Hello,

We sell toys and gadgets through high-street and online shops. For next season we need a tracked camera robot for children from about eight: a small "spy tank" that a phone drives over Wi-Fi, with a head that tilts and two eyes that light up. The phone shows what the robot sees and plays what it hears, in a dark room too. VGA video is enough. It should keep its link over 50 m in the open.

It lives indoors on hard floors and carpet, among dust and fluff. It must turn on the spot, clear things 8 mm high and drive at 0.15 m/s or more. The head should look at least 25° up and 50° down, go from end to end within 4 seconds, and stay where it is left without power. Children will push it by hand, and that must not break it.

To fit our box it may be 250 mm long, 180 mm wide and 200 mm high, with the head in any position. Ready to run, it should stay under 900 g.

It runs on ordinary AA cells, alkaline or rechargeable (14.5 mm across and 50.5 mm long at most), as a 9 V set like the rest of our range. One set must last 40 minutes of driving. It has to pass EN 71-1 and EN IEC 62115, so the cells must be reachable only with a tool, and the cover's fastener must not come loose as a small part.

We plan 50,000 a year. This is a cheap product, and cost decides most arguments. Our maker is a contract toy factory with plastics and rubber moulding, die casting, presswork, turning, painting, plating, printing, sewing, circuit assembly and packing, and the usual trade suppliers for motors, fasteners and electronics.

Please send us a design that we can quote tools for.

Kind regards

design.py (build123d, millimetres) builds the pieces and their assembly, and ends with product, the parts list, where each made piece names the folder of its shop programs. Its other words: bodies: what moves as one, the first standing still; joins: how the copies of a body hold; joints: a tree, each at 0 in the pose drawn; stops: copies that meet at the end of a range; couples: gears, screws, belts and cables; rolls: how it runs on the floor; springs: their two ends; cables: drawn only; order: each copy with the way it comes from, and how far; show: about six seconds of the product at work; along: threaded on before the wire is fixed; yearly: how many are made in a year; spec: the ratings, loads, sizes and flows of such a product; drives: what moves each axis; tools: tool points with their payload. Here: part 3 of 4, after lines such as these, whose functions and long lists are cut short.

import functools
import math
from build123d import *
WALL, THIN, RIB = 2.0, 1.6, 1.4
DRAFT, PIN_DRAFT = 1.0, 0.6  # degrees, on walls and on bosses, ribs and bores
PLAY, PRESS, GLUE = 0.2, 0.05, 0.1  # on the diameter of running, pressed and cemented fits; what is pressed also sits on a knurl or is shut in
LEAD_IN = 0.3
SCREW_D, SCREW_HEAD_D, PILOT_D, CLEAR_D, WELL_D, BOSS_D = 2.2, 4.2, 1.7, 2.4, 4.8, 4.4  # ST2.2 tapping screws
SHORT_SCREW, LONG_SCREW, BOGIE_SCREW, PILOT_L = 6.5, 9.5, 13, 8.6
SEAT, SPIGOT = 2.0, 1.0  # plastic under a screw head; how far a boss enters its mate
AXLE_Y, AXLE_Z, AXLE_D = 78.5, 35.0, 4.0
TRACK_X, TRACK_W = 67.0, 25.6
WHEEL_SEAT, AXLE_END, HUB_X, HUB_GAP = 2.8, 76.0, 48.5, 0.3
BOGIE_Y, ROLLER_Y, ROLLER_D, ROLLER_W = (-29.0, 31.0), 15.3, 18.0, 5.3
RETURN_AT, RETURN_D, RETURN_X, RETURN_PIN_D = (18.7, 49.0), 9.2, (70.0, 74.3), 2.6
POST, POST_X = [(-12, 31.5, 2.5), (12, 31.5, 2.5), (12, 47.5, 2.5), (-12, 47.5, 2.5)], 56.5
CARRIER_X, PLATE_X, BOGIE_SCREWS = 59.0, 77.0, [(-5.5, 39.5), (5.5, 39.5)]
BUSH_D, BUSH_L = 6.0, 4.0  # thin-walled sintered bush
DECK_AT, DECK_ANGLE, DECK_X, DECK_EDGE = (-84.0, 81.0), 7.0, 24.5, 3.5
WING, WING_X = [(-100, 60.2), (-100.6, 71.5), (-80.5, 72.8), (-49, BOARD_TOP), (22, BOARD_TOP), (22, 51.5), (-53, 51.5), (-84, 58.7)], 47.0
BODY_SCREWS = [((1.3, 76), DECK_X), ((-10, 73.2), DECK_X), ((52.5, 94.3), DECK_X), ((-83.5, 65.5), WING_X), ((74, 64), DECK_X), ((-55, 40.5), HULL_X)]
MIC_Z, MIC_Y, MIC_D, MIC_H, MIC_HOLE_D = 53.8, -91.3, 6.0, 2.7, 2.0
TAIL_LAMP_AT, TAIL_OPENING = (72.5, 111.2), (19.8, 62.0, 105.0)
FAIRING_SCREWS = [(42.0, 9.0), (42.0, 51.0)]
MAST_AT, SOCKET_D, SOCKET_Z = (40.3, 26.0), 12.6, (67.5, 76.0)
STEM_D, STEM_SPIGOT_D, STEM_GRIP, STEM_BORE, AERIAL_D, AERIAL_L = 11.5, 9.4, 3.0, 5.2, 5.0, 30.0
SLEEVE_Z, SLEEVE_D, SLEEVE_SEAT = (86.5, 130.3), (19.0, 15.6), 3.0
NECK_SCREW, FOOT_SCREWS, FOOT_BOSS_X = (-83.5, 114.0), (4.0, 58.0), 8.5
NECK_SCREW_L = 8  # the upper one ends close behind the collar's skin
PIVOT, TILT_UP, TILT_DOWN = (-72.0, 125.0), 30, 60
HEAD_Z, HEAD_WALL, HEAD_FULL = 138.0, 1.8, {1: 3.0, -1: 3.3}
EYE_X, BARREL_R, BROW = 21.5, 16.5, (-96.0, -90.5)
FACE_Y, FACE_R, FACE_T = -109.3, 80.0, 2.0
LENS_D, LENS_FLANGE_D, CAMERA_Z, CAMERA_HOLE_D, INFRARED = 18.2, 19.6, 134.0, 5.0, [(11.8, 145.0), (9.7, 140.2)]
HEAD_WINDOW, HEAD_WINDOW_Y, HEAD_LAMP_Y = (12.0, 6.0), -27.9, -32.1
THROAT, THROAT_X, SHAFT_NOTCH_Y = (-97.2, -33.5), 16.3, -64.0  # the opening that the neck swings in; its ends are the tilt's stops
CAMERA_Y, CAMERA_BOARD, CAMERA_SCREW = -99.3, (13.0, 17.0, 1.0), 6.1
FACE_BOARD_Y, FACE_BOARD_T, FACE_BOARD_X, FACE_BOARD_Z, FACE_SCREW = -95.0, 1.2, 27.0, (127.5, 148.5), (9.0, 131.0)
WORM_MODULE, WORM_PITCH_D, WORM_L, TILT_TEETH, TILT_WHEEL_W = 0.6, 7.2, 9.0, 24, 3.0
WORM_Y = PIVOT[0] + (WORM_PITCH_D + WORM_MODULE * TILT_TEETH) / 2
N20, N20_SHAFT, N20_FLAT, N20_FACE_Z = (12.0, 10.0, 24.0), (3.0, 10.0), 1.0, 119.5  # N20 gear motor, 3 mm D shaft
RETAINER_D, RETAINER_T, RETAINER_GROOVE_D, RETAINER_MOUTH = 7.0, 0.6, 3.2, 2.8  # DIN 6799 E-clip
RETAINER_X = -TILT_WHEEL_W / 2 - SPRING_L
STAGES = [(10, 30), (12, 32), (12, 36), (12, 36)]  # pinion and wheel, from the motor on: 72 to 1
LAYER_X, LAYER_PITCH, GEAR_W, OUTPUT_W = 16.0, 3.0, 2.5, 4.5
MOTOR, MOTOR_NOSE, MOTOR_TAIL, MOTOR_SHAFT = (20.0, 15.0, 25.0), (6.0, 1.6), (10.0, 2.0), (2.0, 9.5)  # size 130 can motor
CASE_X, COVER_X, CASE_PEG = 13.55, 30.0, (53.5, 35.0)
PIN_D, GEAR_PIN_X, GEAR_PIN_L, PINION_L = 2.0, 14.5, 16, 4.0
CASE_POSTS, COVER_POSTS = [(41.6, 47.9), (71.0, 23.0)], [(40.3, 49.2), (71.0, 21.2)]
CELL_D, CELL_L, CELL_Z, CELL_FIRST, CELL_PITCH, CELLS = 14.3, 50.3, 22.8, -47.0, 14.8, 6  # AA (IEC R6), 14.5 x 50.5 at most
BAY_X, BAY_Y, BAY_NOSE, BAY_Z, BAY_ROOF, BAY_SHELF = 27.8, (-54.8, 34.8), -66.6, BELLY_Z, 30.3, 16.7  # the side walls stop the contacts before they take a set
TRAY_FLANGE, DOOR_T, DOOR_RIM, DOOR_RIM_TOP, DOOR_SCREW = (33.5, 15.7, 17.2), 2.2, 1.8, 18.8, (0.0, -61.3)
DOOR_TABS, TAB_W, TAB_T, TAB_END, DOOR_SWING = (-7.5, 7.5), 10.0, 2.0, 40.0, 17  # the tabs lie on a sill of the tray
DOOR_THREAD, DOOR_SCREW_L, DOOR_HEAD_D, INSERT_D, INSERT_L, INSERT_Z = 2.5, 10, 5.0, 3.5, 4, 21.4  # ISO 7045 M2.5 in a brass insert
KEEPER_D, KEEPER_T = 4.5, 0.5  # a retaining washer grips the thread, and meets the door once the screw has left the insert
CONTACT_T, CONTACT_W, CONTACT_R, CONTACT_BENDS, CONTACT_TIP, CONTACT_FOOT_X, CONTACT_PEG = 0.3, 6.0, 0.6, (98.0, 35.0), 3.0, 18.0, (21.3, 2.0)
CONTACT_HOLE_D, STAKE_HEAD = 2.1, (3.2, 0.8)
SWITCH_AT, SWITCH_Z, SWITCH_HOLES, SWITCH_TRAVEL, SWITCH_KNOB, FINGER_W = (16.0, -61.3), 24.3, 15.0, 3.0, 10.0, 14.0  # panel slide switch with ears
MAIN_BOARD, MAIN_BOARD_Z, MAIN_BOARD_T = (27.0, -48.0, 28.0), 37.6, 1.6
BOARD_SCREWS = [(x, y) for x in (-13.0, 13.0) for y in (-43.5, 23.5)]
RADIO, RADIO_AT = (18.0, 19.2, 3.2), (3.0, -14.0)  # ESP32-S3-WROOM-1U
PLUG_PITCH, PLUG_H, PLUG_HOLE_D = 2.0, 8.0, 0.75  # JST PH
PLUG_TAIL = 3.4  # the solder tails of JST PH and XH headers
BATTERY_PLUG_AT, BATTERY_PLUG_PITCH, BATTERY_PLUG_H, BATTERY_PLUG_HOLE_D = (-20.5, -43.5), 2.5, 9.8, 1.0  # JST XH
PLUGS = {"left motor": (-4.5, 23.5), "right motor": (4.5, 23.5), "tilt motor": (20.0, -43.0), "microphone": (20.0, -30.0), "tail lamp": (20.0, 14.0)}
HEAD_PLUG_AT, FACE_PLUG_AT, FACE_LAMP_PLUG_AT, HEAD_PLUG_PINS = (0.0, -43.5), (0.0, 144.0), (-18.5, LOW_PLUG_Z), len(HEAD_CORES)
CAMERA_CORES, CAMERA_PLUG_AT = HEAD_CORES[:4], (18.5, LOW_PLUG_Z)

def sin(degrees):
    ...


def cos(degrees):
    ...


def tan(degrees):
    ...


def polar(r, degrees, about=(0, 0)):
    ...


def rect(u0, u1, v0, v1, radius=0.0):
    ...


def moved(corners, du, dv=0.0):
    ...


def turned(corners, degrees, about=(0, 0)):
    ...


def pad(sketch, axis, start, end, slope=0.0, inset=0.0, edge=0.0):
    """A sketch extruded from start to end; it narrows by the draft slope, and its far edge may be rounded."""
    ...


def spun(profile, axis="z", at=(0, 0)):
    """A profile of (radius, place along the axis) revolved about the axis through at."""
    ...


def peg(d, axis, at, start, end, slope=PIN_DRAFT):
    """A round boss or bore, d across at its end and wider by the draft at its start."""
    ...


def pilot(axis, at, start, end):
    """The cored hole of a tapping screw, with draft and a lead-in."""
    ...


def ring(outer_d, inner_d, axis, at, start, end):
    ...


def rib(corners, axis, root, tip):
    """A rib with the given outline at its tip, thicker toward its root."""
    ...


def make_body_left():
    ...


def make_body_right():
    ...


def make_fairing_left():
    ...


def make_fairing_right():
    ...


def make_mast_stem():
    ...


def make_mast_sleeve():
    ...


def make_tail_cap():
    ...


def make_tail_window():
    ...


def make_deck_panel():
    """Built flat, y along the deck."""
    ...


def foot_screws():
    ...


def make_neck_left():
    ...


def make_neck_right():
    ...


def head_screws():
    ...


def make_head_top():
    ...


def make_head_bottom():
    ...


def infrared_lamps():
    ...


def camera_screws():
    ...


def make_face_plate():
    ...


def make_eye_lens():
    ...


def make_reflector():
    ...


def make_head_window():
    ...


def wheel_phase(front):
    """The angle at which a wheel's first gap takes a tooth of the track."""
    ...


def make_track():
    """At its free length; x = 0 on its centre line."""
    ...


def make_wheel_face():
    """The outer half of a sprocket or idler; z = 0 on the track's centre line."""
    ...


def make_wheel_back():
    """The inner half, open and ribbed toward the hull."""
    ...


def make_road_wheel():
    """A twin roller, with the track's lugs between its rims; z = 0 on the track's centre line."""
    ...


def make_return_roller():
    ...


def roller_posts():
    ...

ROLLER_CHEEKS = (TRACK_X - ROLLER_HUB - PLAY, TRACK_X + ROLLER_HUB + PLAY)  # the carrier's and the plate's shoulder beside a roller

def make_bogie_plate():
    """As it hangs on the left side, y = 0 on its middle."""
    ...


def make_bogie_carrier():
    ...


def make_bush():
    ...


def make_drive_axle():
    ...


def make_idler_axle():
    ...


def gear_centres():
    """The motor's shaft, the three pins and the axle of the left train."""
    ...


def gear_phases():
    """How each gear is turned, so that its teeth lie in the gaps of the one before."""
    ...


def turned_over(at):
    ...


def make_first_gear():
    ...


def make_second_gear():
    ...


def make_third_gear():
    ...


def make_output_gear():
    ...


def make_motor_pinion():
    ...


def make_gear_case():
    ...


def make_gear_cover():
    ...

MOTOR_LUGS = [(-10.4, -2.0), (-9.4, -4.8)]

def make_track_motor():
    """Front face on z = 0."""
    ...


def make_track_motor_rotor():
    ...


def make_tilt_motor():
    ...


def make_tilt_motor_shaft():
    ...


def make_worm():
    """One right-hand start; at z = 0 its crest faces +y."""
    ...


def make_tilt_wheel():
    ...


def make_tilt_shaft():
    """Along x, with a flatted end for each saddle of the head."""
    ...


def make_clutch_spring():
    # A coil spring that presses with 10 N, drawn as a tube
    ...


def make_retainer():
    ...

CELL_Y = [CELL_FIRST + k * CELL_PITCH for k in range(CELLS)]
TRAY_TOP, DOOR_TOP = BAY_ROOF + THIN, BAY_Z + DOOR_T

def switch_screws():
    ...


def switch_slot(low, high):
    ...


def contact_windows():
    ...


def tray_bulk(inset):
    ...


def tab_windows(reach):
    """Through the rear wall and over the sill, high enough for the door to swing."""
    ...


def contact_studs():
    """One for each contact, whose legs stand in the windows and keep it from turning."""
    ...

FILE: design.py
def battery_tray(staked):
    """With the contacts' studs as moulded, or melted down into heads."""
    (wide, low, high), d, (head_d, head_h) = TRAY_FLANGE, CONTACT_PEG[1], STAKE_HEAD
    seat = TRAY_TOP + CONTACT_T
    with BuildPart() as tray:
        add([*tray_bulk(0), pad(rect(-BAY_X - THIN, BAY_X + THIN, BAY_NOSE - THIN, TAB_END), "z", low, BAY_Z, DRAFT), pad(rect(-wide, wide, BAY_Y[0], BAY_Y[1] - 2), "z", low, high)])
        add(tray_bulk(THIN), mode=Mode.SUBTRACT)
        saddles = [rib(rect(x - 0.55, x + 0.55, BAY_Y[0] - 0.5, BAY_Y[1] + 0.5), "z", BAY_ROOF + 0.5, CELL_Z + 2.8) for x in (-8, 8)]
        add([saddle.cut(*(peg(CELL_D + 0.3, "x", (y, CELL_Z), -BAY_X, BAY_X, 0) for y in CELL_Y)) for saddle in saddles])
        posts = [*((at, TRAY_TOP, MAIN_BOARD_Z) for at in BOARD_SCREWS), *((at, BAY_SHELF + THIN, SWITCH_Z) for at in switch_screws())]
        add([peg(BOSS_D, "z", *post) for post in posts])
        # The tower of the door's screw: the insert, and under it a pocket in which the retaining washer travels
        tower = INSERT_Z + INSERT_L + 3
        add([peg(KEEPER_D + 3.1, "z", DOOR_SCREW, BAY_SHELF + THIN, tower), rib(rect(-0.6, 0.6, DOOR_SCREW[1], BAY_Y[0] - 1), "z", BAY_SHELF + THIN, tower)])
        add([peg(KEEPER_D + 0.5, "z", DOOR_SCREW, BAY_SHELF, INSERT_Z), peg(INSERT_D - 0.12, "z", DOOR_SCREW, INSERT_Z, INSERT_Z + INSERT_L + 1.6)], mode=Mode.SUBTRACT)
        add([peg(d, "z", at, TRAY_TOP, seat + head_h * (1 if staked else (head_d / d) ** 2), 0) for at in contact_studs()])
        if staked:
            add([peg(head_d, "z", at, seat, seat + head_h, 0) for at in contact_studs()])
        add([pilot("z", at, top, top - (5.6 if foot == TRAY_TOP else 6.6)) for at, foot, top in posts], mode=Mode.SUBTRACT)
        add([*contact_windows(), *tab_windows(TAB_END + 1), switch_slot(BAY_SHELF - 1, BAY_SHELF + THIN + 1)], mode=Mode.SUBTRACT)
    return tray.part


def make_battery_tray():
    return battery_tray(staked=True)


DOOR_WELL_D = DOOR_HEAD_D + 0.6


def make_battery_door():
    """A shallow pan: its rims, beside the cells' ends and under the contacts, carry the cells in a fall."""
    wide, front, back, tab, low = BAY_X - PLAY, BAY_NOSE + PLAY, BAY_Y[1] - 0.8, DOOR_TOP + TAB_T, BAY_SHELF - PLAY
    side = [(front + 1, DOOR_TOP), (front + 1, low), (BAY_Y[0] + 0.4, low), (BAY_Y[0] + 2.7, DOOR_RIM_TOP), (back - 1.1, DOOR_RIM_TOP), (back - 1, DOOR_TOP)]
    with BuildPart() as door:
        add(pad(rect(-wide, wide, front, back, 1), "z", DOOR_TOP, BAY_Z, DRAFT))
        add([pad(side, "x", s * wide, s * (wide - DOOR_RIM)) & pad(rect(s * wide, s * (wide - DOOR_RIM), front, back), "z", DOOR_TOP, DOOR_RIM_TOP, DRAFT) for s in (1, -1)])
        add([pad(rect(1 - wide, wide - 1, y, y + DOOR_RIM), "z", DOOR_TOP, tab, DRAFT) for y in (BAY_Y[0] + 0.4, back - DOOR_RIM)])
        add([pad([(back - 1, DOOR_TOP), (TAB_END, DOOR_TOP), (TAB_END, DOOR_TOP + 0.9), (TAB_END - 2.5, tab), (back - 1, tab)], "x", x - TAB_W / 2, x + TAB_W / 2) for x in DOOR_TABS])
        add([peg(DOOR_WELL_D + 3.8, "z", DOOR_SCREW, DOOR_TOP, BAY_SHELF, DRAFT), pad(rect(-4, 4, DOOR_SCREW[1], BAY_Y[0] + 1), "z", DOOR_TOP, low, DRAFT)])
        add([pad(rect(x - 0.6, x + 0.6, BAY_Y[0] + 1, back - 1), "z", DOOR_TOP, CELL_Z - CELL_D / 2 - 0.1) for x in (-20, 20)])
        # The notch lets a finger reach the switch, and lift the door
        notch = pad(moved(rect(-FINGER_W / 2, FINGER_W / 2, -FINGER_W, 4.5, 3), *SWITCH_AT), "z", DOOR_TOP, BAY_Z, -DRAFT)
        add([peg(DOOR_WELL_D, "z", DOOR_SCREW, BAY_Z, DOOR_TOP, DRAFT), peg(DOOR_THREAD + 0.4, "z", DOOR_SCREW, DOOR_TOP, BAY_SHELF, 0), notch], mode=Mode.SUBTRACT)
    return door.part


def contact_leg():
    """Where the first bend begins, and the straight length between the two bends; the second touches the cell's end."""
    lean, outer = CONTACT_BENDS[0] - 90, CONTACT_R + CONTACT_T
    long = (TRAY_TOP - CELL_Z - CONTACT_R - (CONTACT_R + outer) * sin(lean)) / cos(lean)
    return CELL_L / 2 + outer + long * sin(lean) - (CONTACT_R + outer) * cos(lean), long


def contact(cells, foot):
    """A flange on the tray's roof (z = 0) with a spring leg for each cell."""
    (start, long), (first, second), outer = contact_leg(), CONTACT_BENDS, CONTACT_R + CONTACT_T
    faces = []
    for z, r1, r2 in ((0, CONTACT_R, outer), (CONTACT_T, outer, CONTACT_R)):
        knee = (start + r1 * tan(first / 2), z)
        ankle = polar(r1 * tan(first / 2) + long + r2 * tan(second / 2), -first, knee)
        faces.append([(foot, z), (*knee, r1), (*ankle, r2), polar(r2 * tan(second / 2) + CONTACT_TIP, second - first, ankle)])
    with BuildPart() as strip:
        add([pad(faces[0] + faces[1][::-1], "y", y - CONTACT_W / 2, y + CONTACT_W / 2) for y in cells])
        add(pad(rect(foot, start - 1, cells[0] - CONTACT_W / 2, cells[-1] + CONTACT_W / 2), "z", 0, CONTACT_T))
        add(peg(CONTACT_HOLE_D, "z", (CONTACT_PEG[0], 0), 0, CONTACT_T, 0), mode=Mode.SUBTRACT)
    return strip.part


END_FOOT_X = CONTACT_FOOT_X - 1.5

def make_bridge_contact():
    return contact((-CELL_PITCH / 2, CELL_PITCH / 2), CONTACT_FOOT_X)


def make_end_contact():
    return contact((0,), END_FOOT_X)


def make_cell():
    with BuildPart() as cell:
        r = CELL_D / 2
        add(spun([(0, 0), (r - 0.4, 0), (r, 0.5), (r, CELL_L - 1.7), (r - 0.4, CELL_L - 1.2), (2.55, CELL_L - 1.2), (2.55, CELL_L), (0, CELL_L)]))
    return cell.part


def make_switch():
    """Its flange on z = 0, the knob below."""
    with BuildPart() as switch:
        add([pad(rect(-9.8, 9.8, -2.9, 2.9), "z", 0, 0.4), pad(rect(-5.2, 5.2, -2.9, 2.9), "z", 0.4, 5.6)])
        add([pad(rect(x - 0.2, x + 0.2, -0.7, 0.7), "z", 5.6, 8) for x in (-3, 0, 3)])
        add([pad(rect(-1.5 - SWITCH_TRAVEL / 2, 1.5 + SWITCH_TRAVEL / 2, -1.53, 1.53), "z", 0, 3), pad(rect(-4.3, 4.3, -2.25, 2.25), "z", 1, 3), *(peg(CLEAR_D, "z", (s * SWITCH_HOLES / 2, 0), 0, 1, 0) for s in (1, -1))], mode=Mode.SUBTRACT)
    return switch.part


def make_switch_knob():
    with BuildPart() as knob:
        add([pad(rect(-1.5, 1.5, -1.5, 1.5), "z", 2, -SWITCH_KNOB), pad(rect(-2.5, 2.5, -2.2, 2.2), "z", 1.03, 2.97)])
    return knob.part


# ---- Boards and what stands on them ----
LED_PITCH, LED_HOLE_D, BOARD_HOLE_D = 2.54, 0.9, 2.4
INFRARED_Y = FACE_Y + 5.7


def plug_pins(at, pins, pitch=PLUG_PITCH):
    return [(at[0] + (k - (pins - 1) / 2) * pitch, at[1]) for k in range(pins)]


def make_main_board():
    x, front, back = MAIN_BOARD
    with BuildPart() as board:
        with BuildSketch():
            with Locations((0, (front + back) / 2)):
                Rectangle(2 * x, back - front)
            with Locations(*BOARD_SCREWS):
                Circle(BOARD_HOLE_D / 2, mode=Mode.SUBTRACT)
            with Locations(*plug_pins(HEAD_PLUG_AT, HEAD_PLUG_PINS), *(pin for at in PLUGS.values() for pin in plug_pins(at, 2))):
                Circle(PLUG_HOLE_D / 2, mode=Mode.SUBTRACT)
            with Locations(*plug_pins(BATTERY_PLUG_AT, 2, BATTERY_PLUG_PITCH)):
                Circle(BATTERY_PLUG_HOLE_D / 2, mode=Mode.SUBTRACT)
        extrude(amount=MAIN_BOARD_T)
    return board.part


def on_face_board(at):
    return (at[0], at[1] - HEAD_Z)


def face_lamps():
    return [(s * EYE_X, HEAD_Z) for s in (1, -1)] + infrared_lamps()


def make_face_board():
    """Its top carries the lamps; y = 0 at the height of the eyes."""
    with BuildPart() as board:
        with BuildSketch():
            with Locations(on_face_board((0, sum(FACE_BOARD_Z) / 2))):
                Rectangle(2 * FACE_BOARD_X, FACE_BOARD_Z[1] - FACE_BOARD_Z[0])
            with Locations(*(on_face_board((s * FACE_SCREW[0], FACE_SCREW[1])) for s in (1, -1))):
                Circle(BOARD_HOLE_D / 2, mode=Mode.SUBTRACT)
            with Locations(*(on_face_board((x + s * LED_PITCH / 2, z)) for x, z in face_lamps() for s in (1, -1))):
                Circle(LED_HOLE_D / 2, mode=Mode.SUBTRACT)
            with Locations(*map(on_face_board, plug_pins(FACE_PLUG_AT, HEAD_PLUG_PINS) + plug_pins(FACE_LAMP_PLUG_AT, 2) + plug_pins(CAMERA_PLUG_AT, len(CAMERA_CORES)))):
                Circle(PLUG_HOLE_D / 2, mode=Mode.SUBTRACT)
        extrude(amount=FACE_BOARD_T)
    return board.part


def plug(pins, pitch=PLUG_PITCH, header=(1.95, 1.7, 2.8, 6), high=PLUG_H):
    """A JST header with its keyed plug in it. header: its reach past the end pins, before and behind the row, and its height."""
    end, front, back, rim = header
    half = (pins - 1) * pitch / 2 + end
    with BuildPart() as pair:
        add([pad(rect(-half, half, -front, back), "z", 0, rim), pad(rect(0.4 - half, half - 0.4, 0.4 - front, back - 1.2), "z", rim, high), pad(rect(-0.5, 0.5, back - 1.2, back - 0.4), "z", rim, rim + 1)])
        add([peg(0.3 * pitch, "z", at, 0, -PLUG_TAIL, 0) for at in plug_pins((0, 0), pins, pitch)])
    return pair.part


def make_battery_plug():
    return plug(2, BATTERY_PLUG_PITCH, (2.45, 2.35, 3.4, 7), BATTERY_PLUG_H)


def make_camera_plug():
    return plug(len(CAMERA_CORES))


def make_plug():
    return plug(2)


def make_head_plug():
    return plug(HEAD_PLUG_PINS)


def led(d, high, legs):
    with BuildPart() as lamp:
        add(spun([(0, 0), (d / 2 + 0.4, 0), (d / 2 + 0.4, 1), (d / 2, 1), (d / 2, high, d / 2 - 0.1), (0, high)]))
        add([peg(0.6, "z", (s * LED_PITCH / 2, 0), 0, -legs, 0) for s in (1, -1)])
    return lamp.part


LAMP_LEGS = 3.0


def make_eye_lamp():
    return led(5, 8.6, FACE_BOARD_T + 1)


def make_infrared_lamp():
    return led(3, 5.2, FACE_BOARD_Y - INFRARED_Y + FACE_BOARD_T + 1)


def make_status_lamp():
    return led(3, 5.2, LAMP_LEGS)


def make_camera():
    """Its own board, with z = 0 on the front: the lens and its holder before it, the USB bridge behind."""
    wide, high, thick = CAMERA_BOARD
    with BuildPart() as camera:
        add([pad(rect(-wide / 2, wide / 2, -high / 2, high / 2, 1), "z", 0, -thick), pad(rect(-2.5, 2.5, -2.5, 2.5), "z", -thick, -thick - 0.9)])
        add([pad(rect(-3.75, 3.75, -3.75, 3.75), "z", 0, 4), spun([(0, 4), (3, 4), (3, 7.4), (2.35, 7.4), (2.35, 9), (1.2, 9), (1, 8.6), (0, 8.6)])])
        add([peg(BOARD_HOLE_D, "z", (0, s * CAMERA_SCREW), 0, -thick, 0) for s in (1, -1)], mode=Mode.SUBTRACT)
    return camera.part


AERIAL_SOCKET, AERIAL_SOCKET_D, AERIAL_SOCKET_Z, AERIAL_PLUG_L = (6.0, 7.2), 2.0, (0.8, 2.05), 3.0  # U.FL


def make_radio():
    wide, long, high = RADIO
    with BuildPart() as radio:
        add([pad(rect(-wide / 2, wide / 2, -long / 2, long / 2), "z", 0, 0.8), pad([(-7.8, -8.6), (7.8, -8.6), (7.8, 4.6), (3.4, 4.6), (3.4, 8.8), (-7.8, 8.8)], "z", 0.8, high), peg(AERIAL_SOCKET_D, "z", AERIAL_SOCKET, *AERIAL_SOCKET_Z, 0)])
    return radio.part


def make_aerial():
    with BuildPart() as aerial:
        add(spun([(0, 0), (AERIAL_D / 2, 0), (AERIAL_D / 2, AERIAL_L, 1), (0, AERIAL_L)]))
    return aerial.part


def make_aerial_plug():
    """The cap on the end of the aerial's lead; z = 0 on the top of its socket."""
    with BuildPart() as cap:
        add([peg(AERIAL_SOCKET_D + 0.5, "z", (0, 0), -0.9, 1.2, 0), pad(rect(-0.8, 0.8, 0, AERIAL_PLUG_L), "z", 0, 1.2)])
        add(peg(AERIAL_SOCKET_D - PRESS, "z", (0, 0), -0.9, 0, 0), mode=Mode.SUBTRACT)
    return cap.part


def make_microphone():
    with BuildPart() as microphone:
        add(peg(MIC_D, "z", (0, 0), 0, MIC_H, 0))
    return microphone.part


def screw(length):
    r, head = SCREW_D / 2, SCREW_HEAD_D / 2
    with BuildPart() as tapping:
        add(spun([(0, -length), (0.2, -length), (r, 1.76 - length), (r, 0), (head, 0), (head, 1.06), (1.4, 1.83), (0, 1.83)]))
        add([pad(turned(rect(-1.1, 1.1, -0.25, 0.25), a), "z", 0.85, 2) for a in (0, 90)], mode=Mode.SUBTRACT)
    return tapping.part


def make_door_screw():
    r, head = DOOR_THREAD / 2, DOOR_HEAD_D / 2
    with BuildPart() as machine:
        add(spun([(0, -DOOR_SCREW_L), (r - LEAD_IN, -DOOR_SCREW_L), (r, LEAD_IN - DOOR_SCREW_L), (r, 0), (head, 0), (head, 0.95), (1.45, 2.1), (0, 2.1)]))
        add([pad(turned(rect(-1.2, 1.2, -0.3, 0.3), a), "z", 0.85, 2.2) for a in (0, 90)], mode=Mode.SUBTRACT)
    return machine.part


def make_retaining_washer():
    with BuildPart() as washer:
        add(ring(KEEPER_D, DOOR_THREAD - PRESS, "z", (0, 0), 0, KEEPER_T))
    return washer.part


def make_door_insert():
    with BuildPart() as insert:
        add(ring(INSERT_D, DOOR_THREAD, "z", (0, 0), -INSERT_L, 0))
    return insert.part


def dowel(length):
    r = PIN_D / 2
    with BuildPart() as pin:
        add(spun([(0, 0), (r - 0.2, 0), (r, 0.2), (r, length - 0.2), (r - 0.2, length), (0, length)]))
    return pin.part


# ---- Places ----
SIDES = {"left": 1, "right": -1}
TURNED_OVER = Pos(0, 0, AXLE_Z) * Rot(0, 180, 0) * Pos(0, 0, -AXLE_Z)
TRAINS = (Pos(), TURNED_OVER)
BOGIES = [Pos(0, y, 0) * Rot(0, 0, 90 - 90 * s) for s in SIDES.values() for y in BOGIE_Y]
END_WHEELS = [(s, y) for s in SIDES.values() for y in (AXLE_Y, -AXLE_Y)]
ON_FACE_BOARD = Location(Plane((0, FACE_BOARD_Y + FACE_BOARD_T, HEAD_Z), x_dir=(1, 0, 0), z_dir=(0, -1, 0)))
BOARD_FACE = MAIN_BOARD_Z + MAIN_BOARD_T
AERIAL_PLUG_AT = (RADIO_AT[0] + AERIAL_SOCKET[0], RADIO_AT[1] + AERIAL_SOCKET[1], BOARD_FACE + AERIAL_SOCKET_Z[1])


def along_x(x, at, angle=0.0, way=1):
    """A piece's z along +x or -x through (y, z), its x at an angle from +y."""
    return Location(Plane((x, *at), x_dir=(0, *polar(1, angle)), z_dir=(way, 0, 0)))


def along_y(y, at, way=-1):
    return Location(Plane((at[0], y, at[1]), x_dir=(1, 0, 0), z_dir=(0, way, 0)))


def from_below(at, z):
    return Pos(*at, z) * Rot(180, 0, 0)


if __name__ == "__main__":
    centres, phases = gear_centres(), gear_phases()
    short_screw, long_screw, bogie_screw, neck_screw = screw(SHORT_SCREW), screw(LONG_SCREW), screw(BOGIE_SCREW), screw(NECK_SCREW_L)
    gear_pin, bush = dowel(GEAR_PIN_L), make_bush()
    rubber_track, wheel_face, wheel_back, drive_axle, idler_axle = make_track(), make_wheel_face(), make_wheel_back(), make_drive_axle(), make_idler_axle()
    bogie_plate, bogie_carrier, road_wheel, return_roller = make_bogie_plate(), make_bogie_carrier(), make_road_wheel(), make_return_roller()
    gear_case, gear_cover, motor, rotor, pinion = make_gear_case(), make_gear_cover(), make_track_motor(), make_track_motor_rotor(), make_motor_pinion()
    first_gear, second_gear, third_gear, output_gear = make_first_gear(), make_second_gear(), make_third_gear(), make_output_gear()
    lens, reflector, eye_lamp, infrared_lamp, status_lamp = make_eye_lens(), make_reflector(), make_eye_lamp(), make_infrared_lamp(), make_status_lamp()
    cell, bridge_contact, end_contact, small_plug, head_plug = make_cell(), make_bridge_contact(), make_end_contact(), make_plug(), make_head_plug()
    wheel_places = [along_x(s * TRACK_X, (y, AXLE_Z), wheel_phase(y < 0), s) for s, y in END_WHEELS]
    eye_places = [Pos(s * EYE_X, 0, HEAD_Z) * Rot(0, 90 - 90 * s, 0) for s in SIDES.values()]
    gear_places = [[train * along_x(LAYER_X + k * LAYER_PITCH, centres[k + 1], phases[k + 1]) for train in TRAINS] for k in range(len(STAGES))]
    assembly = Compound(children=[
        Pos() * make_body_left(),  # Body left-1
        Pos() * make_body_right(),  # Body right-1
        Pos() * make_fairing_left(),  # Fairing left-1
        Pos() * make_fairing_right(),  # Fairing right-1
        Pos() * make_tail_cap(),  # Tail cap-1
        Pos() * make_tail_window(),  # Tail window-1
        Pos(0, *DECK_AT) * Rot(DECK_ANGLE, 0, 0) * make_deck_panel(),  # Deck panel-1
        Pos(*MAST_AT, 0) * make_mast_stem(),  # Mast stem-1
        Pos(*MAST_AT, 0) * make_mast_sleeve(),  # Mast sleeve-1
        Pos(*MAST_AT, SLEEVE_Z[0]) * make_aerial(),  # Aerial-1
        *[along_x(-SPIGOT - SEAT, at, way=-1) * long_screw for at, _ in BODY_SCREWS],  # Body screw
        *[from_below((s * x, y), WING[5][1] + x * tan(DRAFT) - 0.04) * long_screw for s in SIDES.values() for x, y in FAIRING_SCREWS],  # Fairing screw
        *[Pos(s * TRACK_X, 0, 0) * rubber_track for s in SIDES.values()],  # Track
        *[place * wheel_face for place in wheel_places],  # Wheel face
        *[place * wheel_back for place in wheel_places],  # Wheel back
        *[along_x(s * (HUB_X - BUSH_L), (y, AXLE_Z), way=s) * bush for s, y in END_WHEELS],  # Bush
        *[train * along_x(0, centres[-1]) * drive_axle for train in TRAINS],  # Drive axle
        *[along_x(0, (-AXLE_Y, AXLE_Z), way=s) * idler_axle for s in SIDES.values()],  # Idler axle
        *[bogie * bogie_plate for bogie in BOGIES],  # Bogie plate
        *[bogie * bogie_carrier for bogie in BOGIES],  # Bogie carrier
        *[bogie * along_x(POST_X - WALL, at, way=-1) * bogie_screw for bogie in BOGIES for at in BOGIE_SCREWS],  # Bogie screw
        *[bogie * along_x(TRACK_X, at) * road_wheel for bogie in BOGIES for at in roller_posts()],  # Road wheel
        *[bogie * along_x(ROLLER_CHEEKS[0] - SPIGOT - SEAT, at, way=-1) * long_screw for bogie in BOGIES for at in roller_posts()],  # Roller screw
        *[bogie * along_x(RETURN_X[1], RETURN_AT, way=-1) * return_roller for bogie in BOGIES],  # Return roller
        *[train * gear_case for train in TRAINS],  # Gear case
        *[train * gear_cover for train in TRAINS],  # Gear cover
        *[train * along_x(CASE_X - 0.05, centres[0]) * motor for train in TRAINS],  # Track motor
        *[train * along_x(CASE_X - 0.05, centres[0]) * rotor for train in TRAINS],  # Track motor rotor
        *[train * along_x(LAYER_X - 0.5, centres[0]) * pinion for train in TRAINS],  # Motor pinion
        *[place * first_gear for place in gear_places[0]],  # First gear
        *[place * second_gear for place in gear_places[1]],  # Second gear
        *[place * third_gear for place in gear_places[2]],  # Third gear
        *[place * output_gear for place in gear_places[3]],  # Output gear
        *[train * along_x(GEAR_PIN_X, at) * gear_pin for train in TRAINS for at in centres[1:-1]],  # Gear pin
        *[train * along_x(SPIGOT + SEAT, turned_over(at)) * long_screw for train in TRAINS for at in CASE_POSTS],  # Case screw
        *[train * along_x(COVER_X + THIN, at) * long_screw for train in TRAINS for at in COVER_POSTS],  # Cover screw
        Pos() * make_battery_tray(),  # Battery tray-1
        Pos() * make_battery_door(),  # Battery door-1
        from_below(DOOR_SCREW, INSERT_Z) * make_door_insert(),  # Door insert-1
        from_below(DOOR_SCREW, DOOR_TOP) * make_door_screw(),  # Door screw-1
        from_below(DOOR_SCREW, INSERT_Z) * make_retaining_washer(),  # Retaining washer-1
        *[along_x((-1) ** k * CELL_L / 2, (y, CELL_Z), way=-((-1) ** k)) * cell for k, y in enumerate(CELL_Y)],  # Cell
        *[Pos(0, y + CELL_PITCH / 2, TRAY_TOP) * Rot(0, 0, 180 * k) * bridge_contact for k, y in enumerate(CELL_Y[:-1])],  # Bridge contact
        *[Pos(0, y, TRAY_TOP) * Rot(0, 0, 180) * end_contact for y in (CELL_Y[0], CELL_Y[-1])],  # End contact
        Pos(*SWITCH_AT, SWITCH_Z) * make_switch(),  # Switch-1
        Pos(SWITCH_AT[0] + SWITCH_TRAVEL / 2, SWITCH_AT[1], SWITCH_Z) * make_switch_knob(),  # Switch knob-1
        *[Pos(*at, SWITCH_Z + 0.4) * short_screw for at in switch_screws()],  # Switch screw
        Pos(0, 0, MAIN_BOARD_Z) * make_main_board(),  # Main board-1
        *[Pos(*at, BOARD_FACE) * short_screw for at in BOARD_SCREWS],  # Board screw
        Pos(*RADIO_AT, BOARD_FACE) * make_radio(),  # Radio module-1
        Pos(*AERIAL_PLUG_AT) * make_aerial_plug(),  # Aerial plug-1
        *[Pos(*at, BOARD_FACE) * Rot(0, 0, 180) * small_plug for at in PLUGS.values()],  # Plug
        Pos(*BATTERY_PLUG_AT, BOARD_FACE) * Rot(0, 0, 180) * make_battery_plug(),  # Battery plug-1
        along_y(FACE_BOARD_Y + FACE_BOARD_T, FACE_LAMP_PLUG_AT, 1) * Rot(0, 0, 180) * small_plug,  # Plug-6
        Pos(*HEAD_PLUG_AT, BOARD_FACE) * Rot(0, 0, 180) * head_plug,  # Head plug-1
        along_y(FACE_BOARD_Y + FACE_BOARD_T, FACE_PLUG_AT, 1) * Rot(0, 0, 180) * head_plug,  # Head plug-2
        along_y(MIC_Y, (0, MIC_Z), 1) * make_microphone(),  # Microphone-1
        along_y(TAIL_LAMP_AT[0] + 0.7, (0, TAIL_LAMP_AT[1])) * status_lamp,  # Status lamp-1
        along_y(HEAD_LAMP_Y, (0, HEAD_Z), 1) * status_lamp,  # Status lamp-2
        Pos() * make_neck_left(),  # Neck left-1
        Pos() * make_neck_right(),  # Neck right-1
        *[along_x(-SPIGOT - SEAT, at, way=-1) * neck_screw for at in (NECK_SCREW, *foot_screws())],  # Neck screw
        Pos(0, WORM_Y, N20_FACE_Z) * make_tilt_motor(),  # Tilt motor-1
        Pos(0, WORM_Y, N20_FACE_Z) * make_tilt_motor_shaft(),  # Tilt motor shaft-1
        Pos(0, WORM_Y, PIVOT[1]) * make_worm(),  # Worm-1
        Pos(0, *PIVOT) * make_tilt_shaft(),  # Tilt shaft-1
        along_x(0, PIVOT) * make_tilt_wheel(),  # Tilt wheel-1
        along_x(-TILT_WHEEL_W / 2, PIVOT, way=-1) * make_clutch_spring(),  # Clutch spring-1
        along_x(RETAINER_X, PIVOT, way=-1) * make_retainer(),  # Retainer-1
        Pos() * make_head_top(),  # Head top-1
        Pos() * make_head_bottom(),  # Head bottom-1
        *[from_below(at, HEAD_Z - SPIGOT - SEAT) * long_screw for at in head_screws()],  # Head screw
        Pos(0, 0, HEAD_Z) * make_head_window(),  # Head window-1
        Pos() * make_face_plate(),  # Face plate-1
        *[place * lens for place in eye_places],  # Eye lens
        *[place * reflector for place in eye_places],  # Reflector
        ON_FACE_BOARD * make_face_board(),  # Face board-1
        *[along_y(FACE_BOARD_Y + FACE_BOARD_T, (s * FACE_SCREW[0], FACE_SCREW[1]), 1) * short_screw for s in (1, -1)],  # Face screw
        *[along_y(FACE_BOARD_Y, (s * EYE_X, HEAD_Z)) * eye_lamp for s in SIDES.values()],  # Eye lamp
        *[along_y(INFRARED_Y, at) * infrared_lamp for at in infrared_lamps()],  # Infrared lamp
        along_y(CAMERA_Y, (0, CAMERA_Z)) * make_camera(),  # Camera-1
        *[along_y(CAMERA_Y + CAMERA_BOARD[2], at, 1) * short_screw for at in camera_screws()],  # Camera screw
        along_y(FACE_BOARD_Y + FACE_BOARD_T, CAMERA_PLUG_AT, 1) * Rot(0, 0, 180) * make_camera_plug(),  # Camera plug-1
    ])


def copies(name, *numbers):
    return [f"{name}-{n}" for n in numbers]


def made(folder, material, finish, **more):
    return {"folder": folder, "material": material, "finish": finish, **more}


def put(names, way=None, travel=40, **more):
    return {"put": [names] if isinstance(names, str) else names, **({"from": list(way), "travel": travel} if way else {}), **more}


BLACK, GUNMETAL, BRONZE_GREY, NATURAL = "#262628 plastic", "#4e4d4c paint", "#6f6a60 plastic", "#eeeadf plastic"
LEFT, RIGHT, UP, DOWN, AHEAD, BEHIND = (1, 0, 0), (-1, 0, 0), (0, 0, 1), (0, 0, -1), (0, -1, 0), (0, 1, 0)
TRACK_MOTOR = "size 130 brushed DC motor 7.2 V, 9000 rpm, 4.5 mNm and 1.1 A stalled, with knurled shaft and suppression capacitor"
TILT_MOTOR = "N20 gear motor 5 V, 100:1, 130 rpm, 0.3 A stalled"
SLIDE_SWITCH = "panel slide switch, ears at 15 mm, 30 V 3 A, with detent"
TRAIN = ["motor", "first gear", "second gear", "third gear", "track"]
TRAIN_GEARS = ["Motor pinion", "First gear", "Second gear", "Third gear", "Output gear"]

pieces = {
    "Body left": made("body_left", "ABS", BLACK),
    "Body right": made("body_right", "ABS", BLACK),
    "Fairing left": made("fairing_left", "ABS", GUNMETAL),
    "Fairing right": made("fairing_right", "ABS", GUNMETAL),
    "Tail cap": made("tail_cap", "ABS", GUNMETAL),
    "Tail window": made("tail_window", "PC", "clear"),
    "Deck panel": made("deck_panel", "ABS", BLACK),
    "Mast stem": made("mast_stem", "ABS", BLACK),
    "Mast sleeve": made("mast_sleeve", "ABS", BLACK),
    "Track": made("track", "rubber NR", "black rubber"),
    "Wheel face": made("wheel_face", "PA6", BRONZE_GREY),  # nylon, as its hub must take the knurl without cracking
    "Wheel back": made("wheel_back", "ABS", BLACK),
    "Drive axle": made("drive_axle", "bolt steel 23MnB4", "nickel"),
    "Idler axle": made("idler_axle", "bolt steel 23MnB4", "nickel"),
    "Bogie plate": made("bogie_plate", "ABS", BRONZE_GREY),
    "Bogie carrier": made("bogie_carrier", "ABS", BLACK),
    "Road wheel": made("road_wheel", "acetal (POM)", "#4a4741 plastic"),
    "Return roller": made("return_roller", "acetal (POM)", BRONZE_GREY),
    "Gear case": made("gear_case", "PA6", "#b9bcc0 plastic"),
    "Gear cover": made("gear_cover", "PA6", "#b9bcc0 plastic"),
    "Motor pinion": made("motor_pinion", "PA6", NATURAL),
    "First gear": made("first_gear", "acetal (POM)", "white plastic"),
    "Second gear": made("second_gear", "PA6", NATURAL),
    "Third gear": made("third_gear", "acetal (POM)", "white plastic"),
    "Output gear": made("output_gear", "PA6", NATURAL),
    "Battery tray": made("battery_tray", "ABS", BLACK, set=True),
    "Battery door": made("battery_door", "ABS", BLACK),
    "Bridge contact": made("bridge_contact", "phosphor bronze", "nickel", flexible=True),
    "End contact": made("end_contact", "phosphor bronze", "nickel", flexible=True),
    "Main board": made("main_board", "FR4", "green"),
    "Face board": made("face_board", "FR4", "green"),
    "Neck left": made("neck_left", "ABS", BLACK),
    "Neck right": made("neck_right", "ABS", BLACK),
    "Worm": made("worm", "acetal (POM)", "white plastic"),
    "Tilt shaft": made("tilt_shaft", "acetal (POM)", "white plastic"),
    "Tilt wheel": made("tilt_wheel", "PA6", NATURAL),
    "Clutch spring": made("clutch_spring", "spring steel", "steel"),
    "Head top": made("head_top", "ABS", GUNMETAL),
    "Head bottom": made("head_bottom", "ABS", GUNMETAL),
    "Head window": made("head_window", "PC", "clear"),
    "Face plate": made("face_plate", "ABS", "#353335 plastic"),
    "Eye lens": made("eye_lens", "PC", "clear"),
    "Reflector": made("reflector", "ABS", "chrome"),
    **{name: {"bought": f"TAPPING {SCREW_D}x{LONG_SCREW}"} for name in ("Body screw", "Fairing screw", "Case screw", "Cover screw", "Head screw", "Roller screw")},
    **{name: {"bought": f"TAPPING {SCREW_D}x{SHORT_SCREW}"} for name in ("Switch screw", "Board screw", "Face screw", "Camera screw")},
    "Bogie screw": {"bought": f"TAPPING {SCREW_D}x{BOGIE_SCREW}"},
    "Neck screw": {"bought": f"TAPPING {SCREW_D}x{NECK_SCREW_L}"},
    "Door screw": {"bought": f"ISO7045 M{DOOR_THREAD}x{DOOR_SCREW_L}"},
    "Door insert": {"bought": f"INSERT M{DOOR_THREAD}x{INSERT_L}"},
    "Retaining washer": {"bought": f"nylon screw retaining washer for M{DOOR_THREAD}, {KEEPER_D} x {KEEPER_T}", "material": "PA6", "finish": NATURAL, "grams": 0.01},
    "Gear pin": {"bought": f"ISO2338 2x{GEAR_PIN_L}"},
    "Cell": {"bought": "CELL AA", "grams": 23},
    "Bush": {"bought": "sintered bronze bush 4 x 6 x 4, oiled", "material": "sintered bronze", "finish": "bronze", "grams": 0.4},
    "Retainer": {"bought": f"DIN6799 {RETAINER_GROOVE_D}"},
    "Track motor": {"bought": TRACK_MOTOR, "material": "steel", "finish": "zinc steel", "grams": 17},
    "Track motor rotor": {"bought": TRACK_MOTOR, "material": "steel", "finish": "steel", "grams": 0.9},
    "Tilt motor": {"bought": TILT_MOTOR, "material": "steel", "finish": "zinc steel", "grams": 9},
    "Tilt motor shaft": {"bought": TILT_MOTOR, "material": "steel", "finish": "steel", "grams": 1},
    "Switch": {"bought": SLIDE_SWITCH, "material": "steel", "finish": "zinc steel", "grams": 1.2},
    "Switch knob": {"bought": SLIDE_SWITCH, "material": "PA6", "finish": "black plastic", "grams": 0.2},
    "Radio module": {"bought": "Wi-Fi module ESP32-S3-WROOM-1U 3.3 V 0.5 W", "material": "FR4", "finish": "nickel", "grams": 2.5},
    "Aerial": {"bought": "2.4 GHz sleeve antenna with U.FL lead", "material": "brass", "finish": "brass", "grams": 2},
    "Aerial plug": {"bought": "U.FL plug, as crimped on the antenna's lead", "material": "phosphor bronze", "finish": "brass", "grams": 0.05},
    "Camera": {"bought": "VGA USB camera module 640 x 480 on its own 13 x 17 board, with M6 lens and four-core lead, 5 V 0.4 W", "material": "FR4", "finish": "black plastic", "grams": 2},
    "Microphone": {"bought": "electret microphone capsule 6 x 2.7", "material": "aluminium", "finish": "aluminium", "grams": 0.3},
    # Each plug pulls out of its header, and only the header is soldered; the two are one piece here
    "Plug": {"bought": "JST PH connector, 2 poles, header and keyed plug, 2 A", "material": "PA6", "finish": "white plastic", "grams": 0.3},
    "Battery plug": {"bought": "JST XH connector, 2 poles, header and keyed plug, 3 A", "material": "PA6", "finish": "white plastic", "grams": 0.5},
    "Camera plug": {"bought": "JST PH connector, 4 poles, header and keyed plug, 2 A", "material": "PA6", "finish": "white plastic", "grams": 0.5},
    "Head plug": {"bought": "JST PH connector, 7 poles, header and keyed plug, 2 A", "material": "PA6", "finish": "white plastic", "grams": 0.8},
    "Eye lamp": {"bought": "white LED, 5 mm, 3 V 0.06 W", "material": "epoxy", "finish": "#f4f4ee plastic", "grams": 0.3},
    "Infrared lamp": {"bought": "infrared LED, 3 mm, 1.4 V 0.03 W", "material": "epoxy", "finish": "#8a8078 plastic", "grams": 0.15},
    "Status lamp": {"bought": "red LED, 3 mm, 2 V 0.02 W", "material": "epoxy", "finish": "red plastic", "grams": 0.15},
}

face_plugs, main_plugs = ["Head plug-2", "Plug-6", "Camera plug-1"], ["Head plug-1", "Battery plug-1", *copies("Plug", 1, 2, 3, 4, 5)]
face = ["Face plate-1", "Face board-1", "Camera-1", *face_plugs, *(c for name in ("Eye lens", "Reflector", "Eye lamp", "Face screw", "Camera screw") for c in copies(name, 1, 2)), *copies("Infrared lamp", 1, 2, 3, 4)]
bodies = {
    "hull": ["Body left-1"],
    # The tilt wheel is free on its shaft, and clicks over the clutch's ridge at 0.06 N m; here it moves with the head
    "head": ["Head top-1", "Head bottom-1", "Head window-1", "Status lamp-2", "Tilt shaft-1", "Tilt wheel-1", "Clutch spring-1", "Retainer-1", *copies("Head screw", 1, 2, 3, 4), *face],
    "worm": ["Worm-1", "Tilt motor shaft-1"],
    "switch": ["Switch knob-1"],
}
joints = [
    {"name": "tilt", "type": "hinge", "on": "hull", "moves": "head", "at": [0, *PIVOT], "axis": RIGHT, "range": [-TILT_DOWN, TILT_UP]},
    {"name": "worm", "type": "hinge", "on": "hull", "moves": "worm", "at": [0, WORM_Y, PIVOT[1]], "axis": UP},
    {"name": "switch", "type": "slide", "on": "hull", "moves": "switch", "at": [*SWITCH_AT, SWITCH_Z], "axis": LEFT, "range": [-SWITCH_TRAVEL, 0], "holds_by": ["Switch knob-1", "Switch-1"]},
]
couples = [{"follows": "worm", "drive": "tilt", "ratio": TILT_TEETH, "between": ["Worm-1", "Tilt wheel-1"]}]
drives = [{"joint": "tilt", "by": ["Tilt motor-1", "Tilt motor shaft-1"], "rated": 0.05, "peak": 0.06, "speed": 32}]  # the peak is the clutch's
joins = [
    ["Mast stem-1", "Fairing left-1", "glue"], ["Mast sleeve-1", "Mast stem-1", "glue"], ["Aerial-1", "Mast stem-1", "glue"], ["Aerial plug-1", "Radio module-1", "press"],
    ["Worm-1", "Tilt motor shaft-1", "press"], ["Retainer-1", "Tilt shaft-1", "snap"], ["Retaining washer-1", "Door screw-1", "press"],
    ["Door insert-1", "Battery tray-1", "press"],  # melted in by its knurl with a hot tip
    *(["Battery tray-1", c, "stake"] for c in copies("Bridge contact", 1, 2, 3, 4, 5) + copies("End contact", 1, 2)),
    *([c, "Main board-1", "solder"] for c in ["Radio module-1", *main_plugs]),
    *([c, "Face board-1", "solder"] for c in [*face_plugs, *copies("Eye lamp", 1, 2), *copies("Infrared lamp", 1, 2, 3, 4)]),
]


def spinner(name, names, at):
    """A body that turns all round about a crosswise axis."""
    bodies[name] = names
    joints.append({"name": name, "type": "hinge", "on": "hull", "moves": name, "at": list(at), "axis": LEFT})


for n, (side, s) in enumerate(SIDES.items(), 1):
    sprocket, idler = 2 * n - 1, 2 * n
    extras = [[f"Track motor rotor-{n}"], [], [], [], [f"Drive axle-{n}", f"Wheel face-{sprocket}", f"Wheel back-{sprocket}"]]
    for k, (name, gear, at) in enumerate(zip(TRAIN, TRAIN_GEARS, gear_centres())):
        spinner(f"{side} {name}", [f"{gear}-{n}", *extras[k]], (s * (LAYER_X + k * LAYER_PITCH), *(at if s > 0 else turned_over(at))))
    spinner(f"{side} idler", [f"Idler axle-{n}", f"Wheel face-{idler}", f"Wheel back-{idler}"], (s * TRACK_X, -AXLE_Y, AXLE_Z))
    couples += [{"follows": f"{side} {TRAIN[k]}", "drive": f"{side} {TRAIN[k + 1]}", "ratio": -wheel / pinion, "between": [f"{TRAIN_GEARS[k]}-{n}", f"{TRAIN_GEARS[k + 1]}-{n}"]} for k, (pinion, wheel) in reversed(list(enumerate(STAGES)))]
    couples.append({"follows": f"{side} idler", "drive": f"{side} track", "between": [f"Wheel face-{idler}", f"Wheel face-{sprocket}"], "belt": f"Track-{n}"})
    drives.append({"joint": f"{side} track", "by": [f"Track motor-{n}", f"Track motor rotor-{n}"], "rated": 0.06, "peak": 0.21, "speed": 750})
    joins += [[f"Motor pinion-{n}", f"Track motor rotor-{n}", "press"], [f"Output gear-{n}", f"Drive axle-{n}", "press"], [f"Wheel face-{sprocket}", f"Drive axle-{n}", "press"], [f"Wheel face-{idler}", f"Idler axle-{n}", "press"]]
    joins += [[f"Bush-{k}", f"Body {side}-1", "press"] for k in (sprocket, idler)]
    joins += [[f"Wheel back-{k}", f"Wheel face-{k}", "press"] for k in (sprocket, idler)] + [[f"Gear pin-{3 * n - k}", f"Gear case-{n}", "press"] for k in range(3)]
    for b, bogie in enumerate(BOGIES[2 * n - 2:2 * n], 2 * n - 1):
        for r, at in enumerate(roller_posts(), 2 * b - 1):
            spinner(f"roller {r}", [f"Road wheel-{r}"], (bogie * Pos(TRACK_X, *at)).position)
            couples.append({"follows": f"roller {r}", "drive": f"{side} track", "between": [f"Road wheel-{r}", f"Wheel face-{sprocket}"], "belt": f"Track-{n}"})
        spinner(f"return roller {b}", [f"Return roller-{b}"], (bogie * Pos(RETURN_X[0], *RETURN_AT)).position)
        couples.append({"follows": f"return roller {b}", "drive": f"{side} track", "between": [f"Return roller-{b}", f"Wheel face-{sprocket}"], "belt": f"Track-{n}"})


def opposite(way):
    return tuple(-v for v in way)


def gear_train(n, out):
    return [
        put(f"Motor pinion-{n}", out), put(copies("Gear pin", 3 * n - 2, 3 * n - 1, 3 * n), out), put(f"First gear-{n}", out), put(f"Second gear-{n}", out), put(f"Third gear-{n}", out),
        {"group": f"axle {n}", "steps": [put(f"Drive axle-{n}"), put(f"Output gear-{n}", opposite(out))]}, put(f"@axle {n}", out),
        put(f"Gear cover-{n}", out, 70), put(copies("Cover screw", 2 * n - 1, 2 * n), out),
    ]

def bogie_steps(b, out):
    rollers, back = (2 * b - 1, 2 * b), opposite(out)
    steps = [put(f"Bogie carrier-{b}"), put([*copies("Road wheel", *rollers), f"Return roller-{b}"], out), put(f"Bogie plate-{b}", out), put(copies("Roller screw", *rollers), back)]
    return [{"group": f"bogie {b}", "steps": steps}, put(f"@bogie {b}", out), put(copies("Bogie screw", *rollers), back, 70)]


def wheel_steps(k, out):
    return [{"group": f"wheel {k}", "steps": [put(f"Wheel face-{k}"), put(f"Wheel back-{k}", opposite(out))]}, put(f"@wheel {k}", out)]


def half_steps(side, n, out):
    """The idler is pressed on while the half is open, with an anvil under its axle's head."""
    return [put(f"Body {side}-1"), put(copies("Bush", 2 * n - 1, 2 * n), out), put(f"Idler axle-{n}", opposite(out), 80), *wheel_steps(2 * n, out), *bogie_steps(2 * n - 1, out), *bogie_steps(2 * n, out)]


gearbox_steps = [
    put("Gear case-1"), put(["Track motor-1", "Track motor rotor-1"], RIGHT), put(["Track motor-2", "Track motor rotor-2"], RIGHT), put("Gear case-2", RIGHT),
    put(copies("Case screw", 1, 2), LEFT), put(copies("Case screw", 3, 4), RIGHT), *gear_train(1, LEFT), *gear_train(2, RIGHT),
]
tray_steps = [
    put("Battery tray-1"), put("Door insert-1", DOWN), put(copies("Bridge contact", 1, 2, 3, 4, 5) + copies("End contact", 1, 2), UP), put(["Switch-1", "Switch knob-1"], UP), put(copies("Switch screw", 1, 2), UP),
    {"group": "main board", "steps": [put("Main board-1"), put(["Radio module-1", *main_plugs], UP)]}, put("@main board", UP), put(copies("Board screw", 1, 2, 3, 4), UP),
]
mast_steps = [put("Fairing left-1"), put("Mast stem-1", UP), put("Aerial-1", UP), put("Mast sleeve-1", UP, 60)]
face_steps = [
    put("Face plate-1"), put(copies("Eye lens", 1, 2), BEHIND), put(copies("Reflector", 1, 2), BEHIND), put("Camera-1", BEHIND), put(copies("Camera screw", 1, 2), BEHIND),
    {"group": "face board", "steps": [put("Face board-1"), put(copies("Eye lamp", 1, 2) + copies("Infrared lamp", 1, 2, 3, 4), AHEAD), put(face_plugs, BEHIND)]},
    put("@face board", BEHIND), put(copies("Face screw", 1, 2), BEHIND),
]
neck_steps = [
    put("Neck left-1"),
    {"group": "tilt motor", "steps": [put(["Tilt motor-1", "Tilt motor shaft-1"]), put("Worm-1", UP)]}, put("@tilt motor", RIGHT),
    {"group": "clutch", "steps": [put("Tilt shaft-1"), put("Tilt wheel-1", RIGHT), put("Clutch spring-1", RIGHT), put("Retainer-1", AHEAD)]}, put("@clutch", RIGHT),
    put("Neck right-1", RIGHT), put(copies("Neck screw", 1, 2, 3), RIGHT),
    put("Head bottom-1", path=[[0, 0, -4.2], [0, PIVOT[0] - SHAFT_NOTCH_Y, 0], [0, 0, 50]]),
    {"group": "face", "steps": face_steps}, put("@face", UP),
    {"group": "head window", "steps": [put("Head window-1"), put("Status lamp-2", AHEAD)]}, put("@head window", UP),
    put("Head top-1", UP), put(copies("Head screw", 1, 2, 3, 4), DOWN),
]
order = [
    *half_steps("left", 1, LEFT),
    {"group": "gearbox", "steps": gearbox_steps}, put("@gearbox", RIGHT, 120),
    {"group": "tray", "steps": tray_steps}, put("@tray", RIGHT, 80),
    # The aerial's lead is fed through stem, fairing and hull as each goes on, and plugged in while the hull is still open
    {"group": "mast", "steps": mast_steps}, put("@mast", LEFT), put(copies("Fairing screw", 1, 2), DOWN, 60), put("Aerial plug-1", UP, 10),
    put(["Microphone-1", "Status lamp-1", "Tail window-1", "Tail cap-1", "Deck panel-1"], RIGHT, 60),
    {"group": "neck and head", "steps": neck_steps}, put("@neck and head", RIGHT, 80),
    {"group": "right half", "steps": half_steps("right", 2, RIGHT)}, put("@right half", RIGHT, 100),
    put(copies("Body screw", 1, 2, 3, 4, 5, 6), RIGHT, 100),
    put("Fairing right-1", RIGHT), put(copies("Fairing screw", 3, 4), DOWN, 60),
    *wheel_steps(1, LEFT), *wheel_steps(3, RIGHT),
    put(copies("Track", 1, 2), in_place="opened"),  # an endless band, stretched over the wheels and never opened
    put(copies("Cell", 1, 2, 3, 4, 5, 6), DOWN),
    put("Retaining washer-1", DOWN),  # laid in its pocket; the screw is driven through it, and from then on carries it
    put("Battery door-1", (0, -cos(DOOR_SWING), -sin(DOOR_SWING)), 30, turn={"at": [0, BAY_Y[1], DOOR_TOP], "axis": LEFT, "angle": DOOR_SWING}), put("Door screw-1", DOWN),
]


def wire(d, colour, *way):
    """A cable through (point, direction) on the hull, or (point, direction, body)."""
    return {"d": d, "finish": f"{colour} plastic", "through": [[body[0] if body else "hull", list(at), list(heading)] for at, heading, *body in way]}


def pair(d, colour, *way):
    """Two wires side by side, one plug pitch apart."""
    return [wire(d, c, *(((at[0] + s * PLUG_PITCH / 2, *at[1:]), *rest) for at, *rest in way)) for s, c in ((-1, colour), (1, "black"))]


def plug_top(name, side=0):
    return ((PLUGS[name][0] + side * PLUG_PITCH / 2, PLUGS[name][1], BOARD_FACE + PLUG_H), DOWN)


def motor_wires(side):
    s, wires = SIDES[side], []
    for (u, v), pole, colour in zip(MOTOR_LUGS, (-1, 1), ("red", "black")):
        x, y, z = s * (CASE_X + 2 - MOTOR[2]), gear_centres()[0][0] + u - 1, AXLE_Z + s * (gear_centres()[0][1] + v - AXLE_Z)
        (top, _), rise = plug_top(f"{side} motor", -s * pole), [] if s > 0 else [((x - pole, 39.5, 37), (0, -0.2, 1))]
        way = [((x, y, z), AHEAD), *rise, ((x + s * pole, 35, 46), (0, -0.6, 0.8)), ((top[0], 28.5, 52.2), AHEAD), (top, DOWN)]
        wires.append(wire(1.0, colour, *way))
    return wires
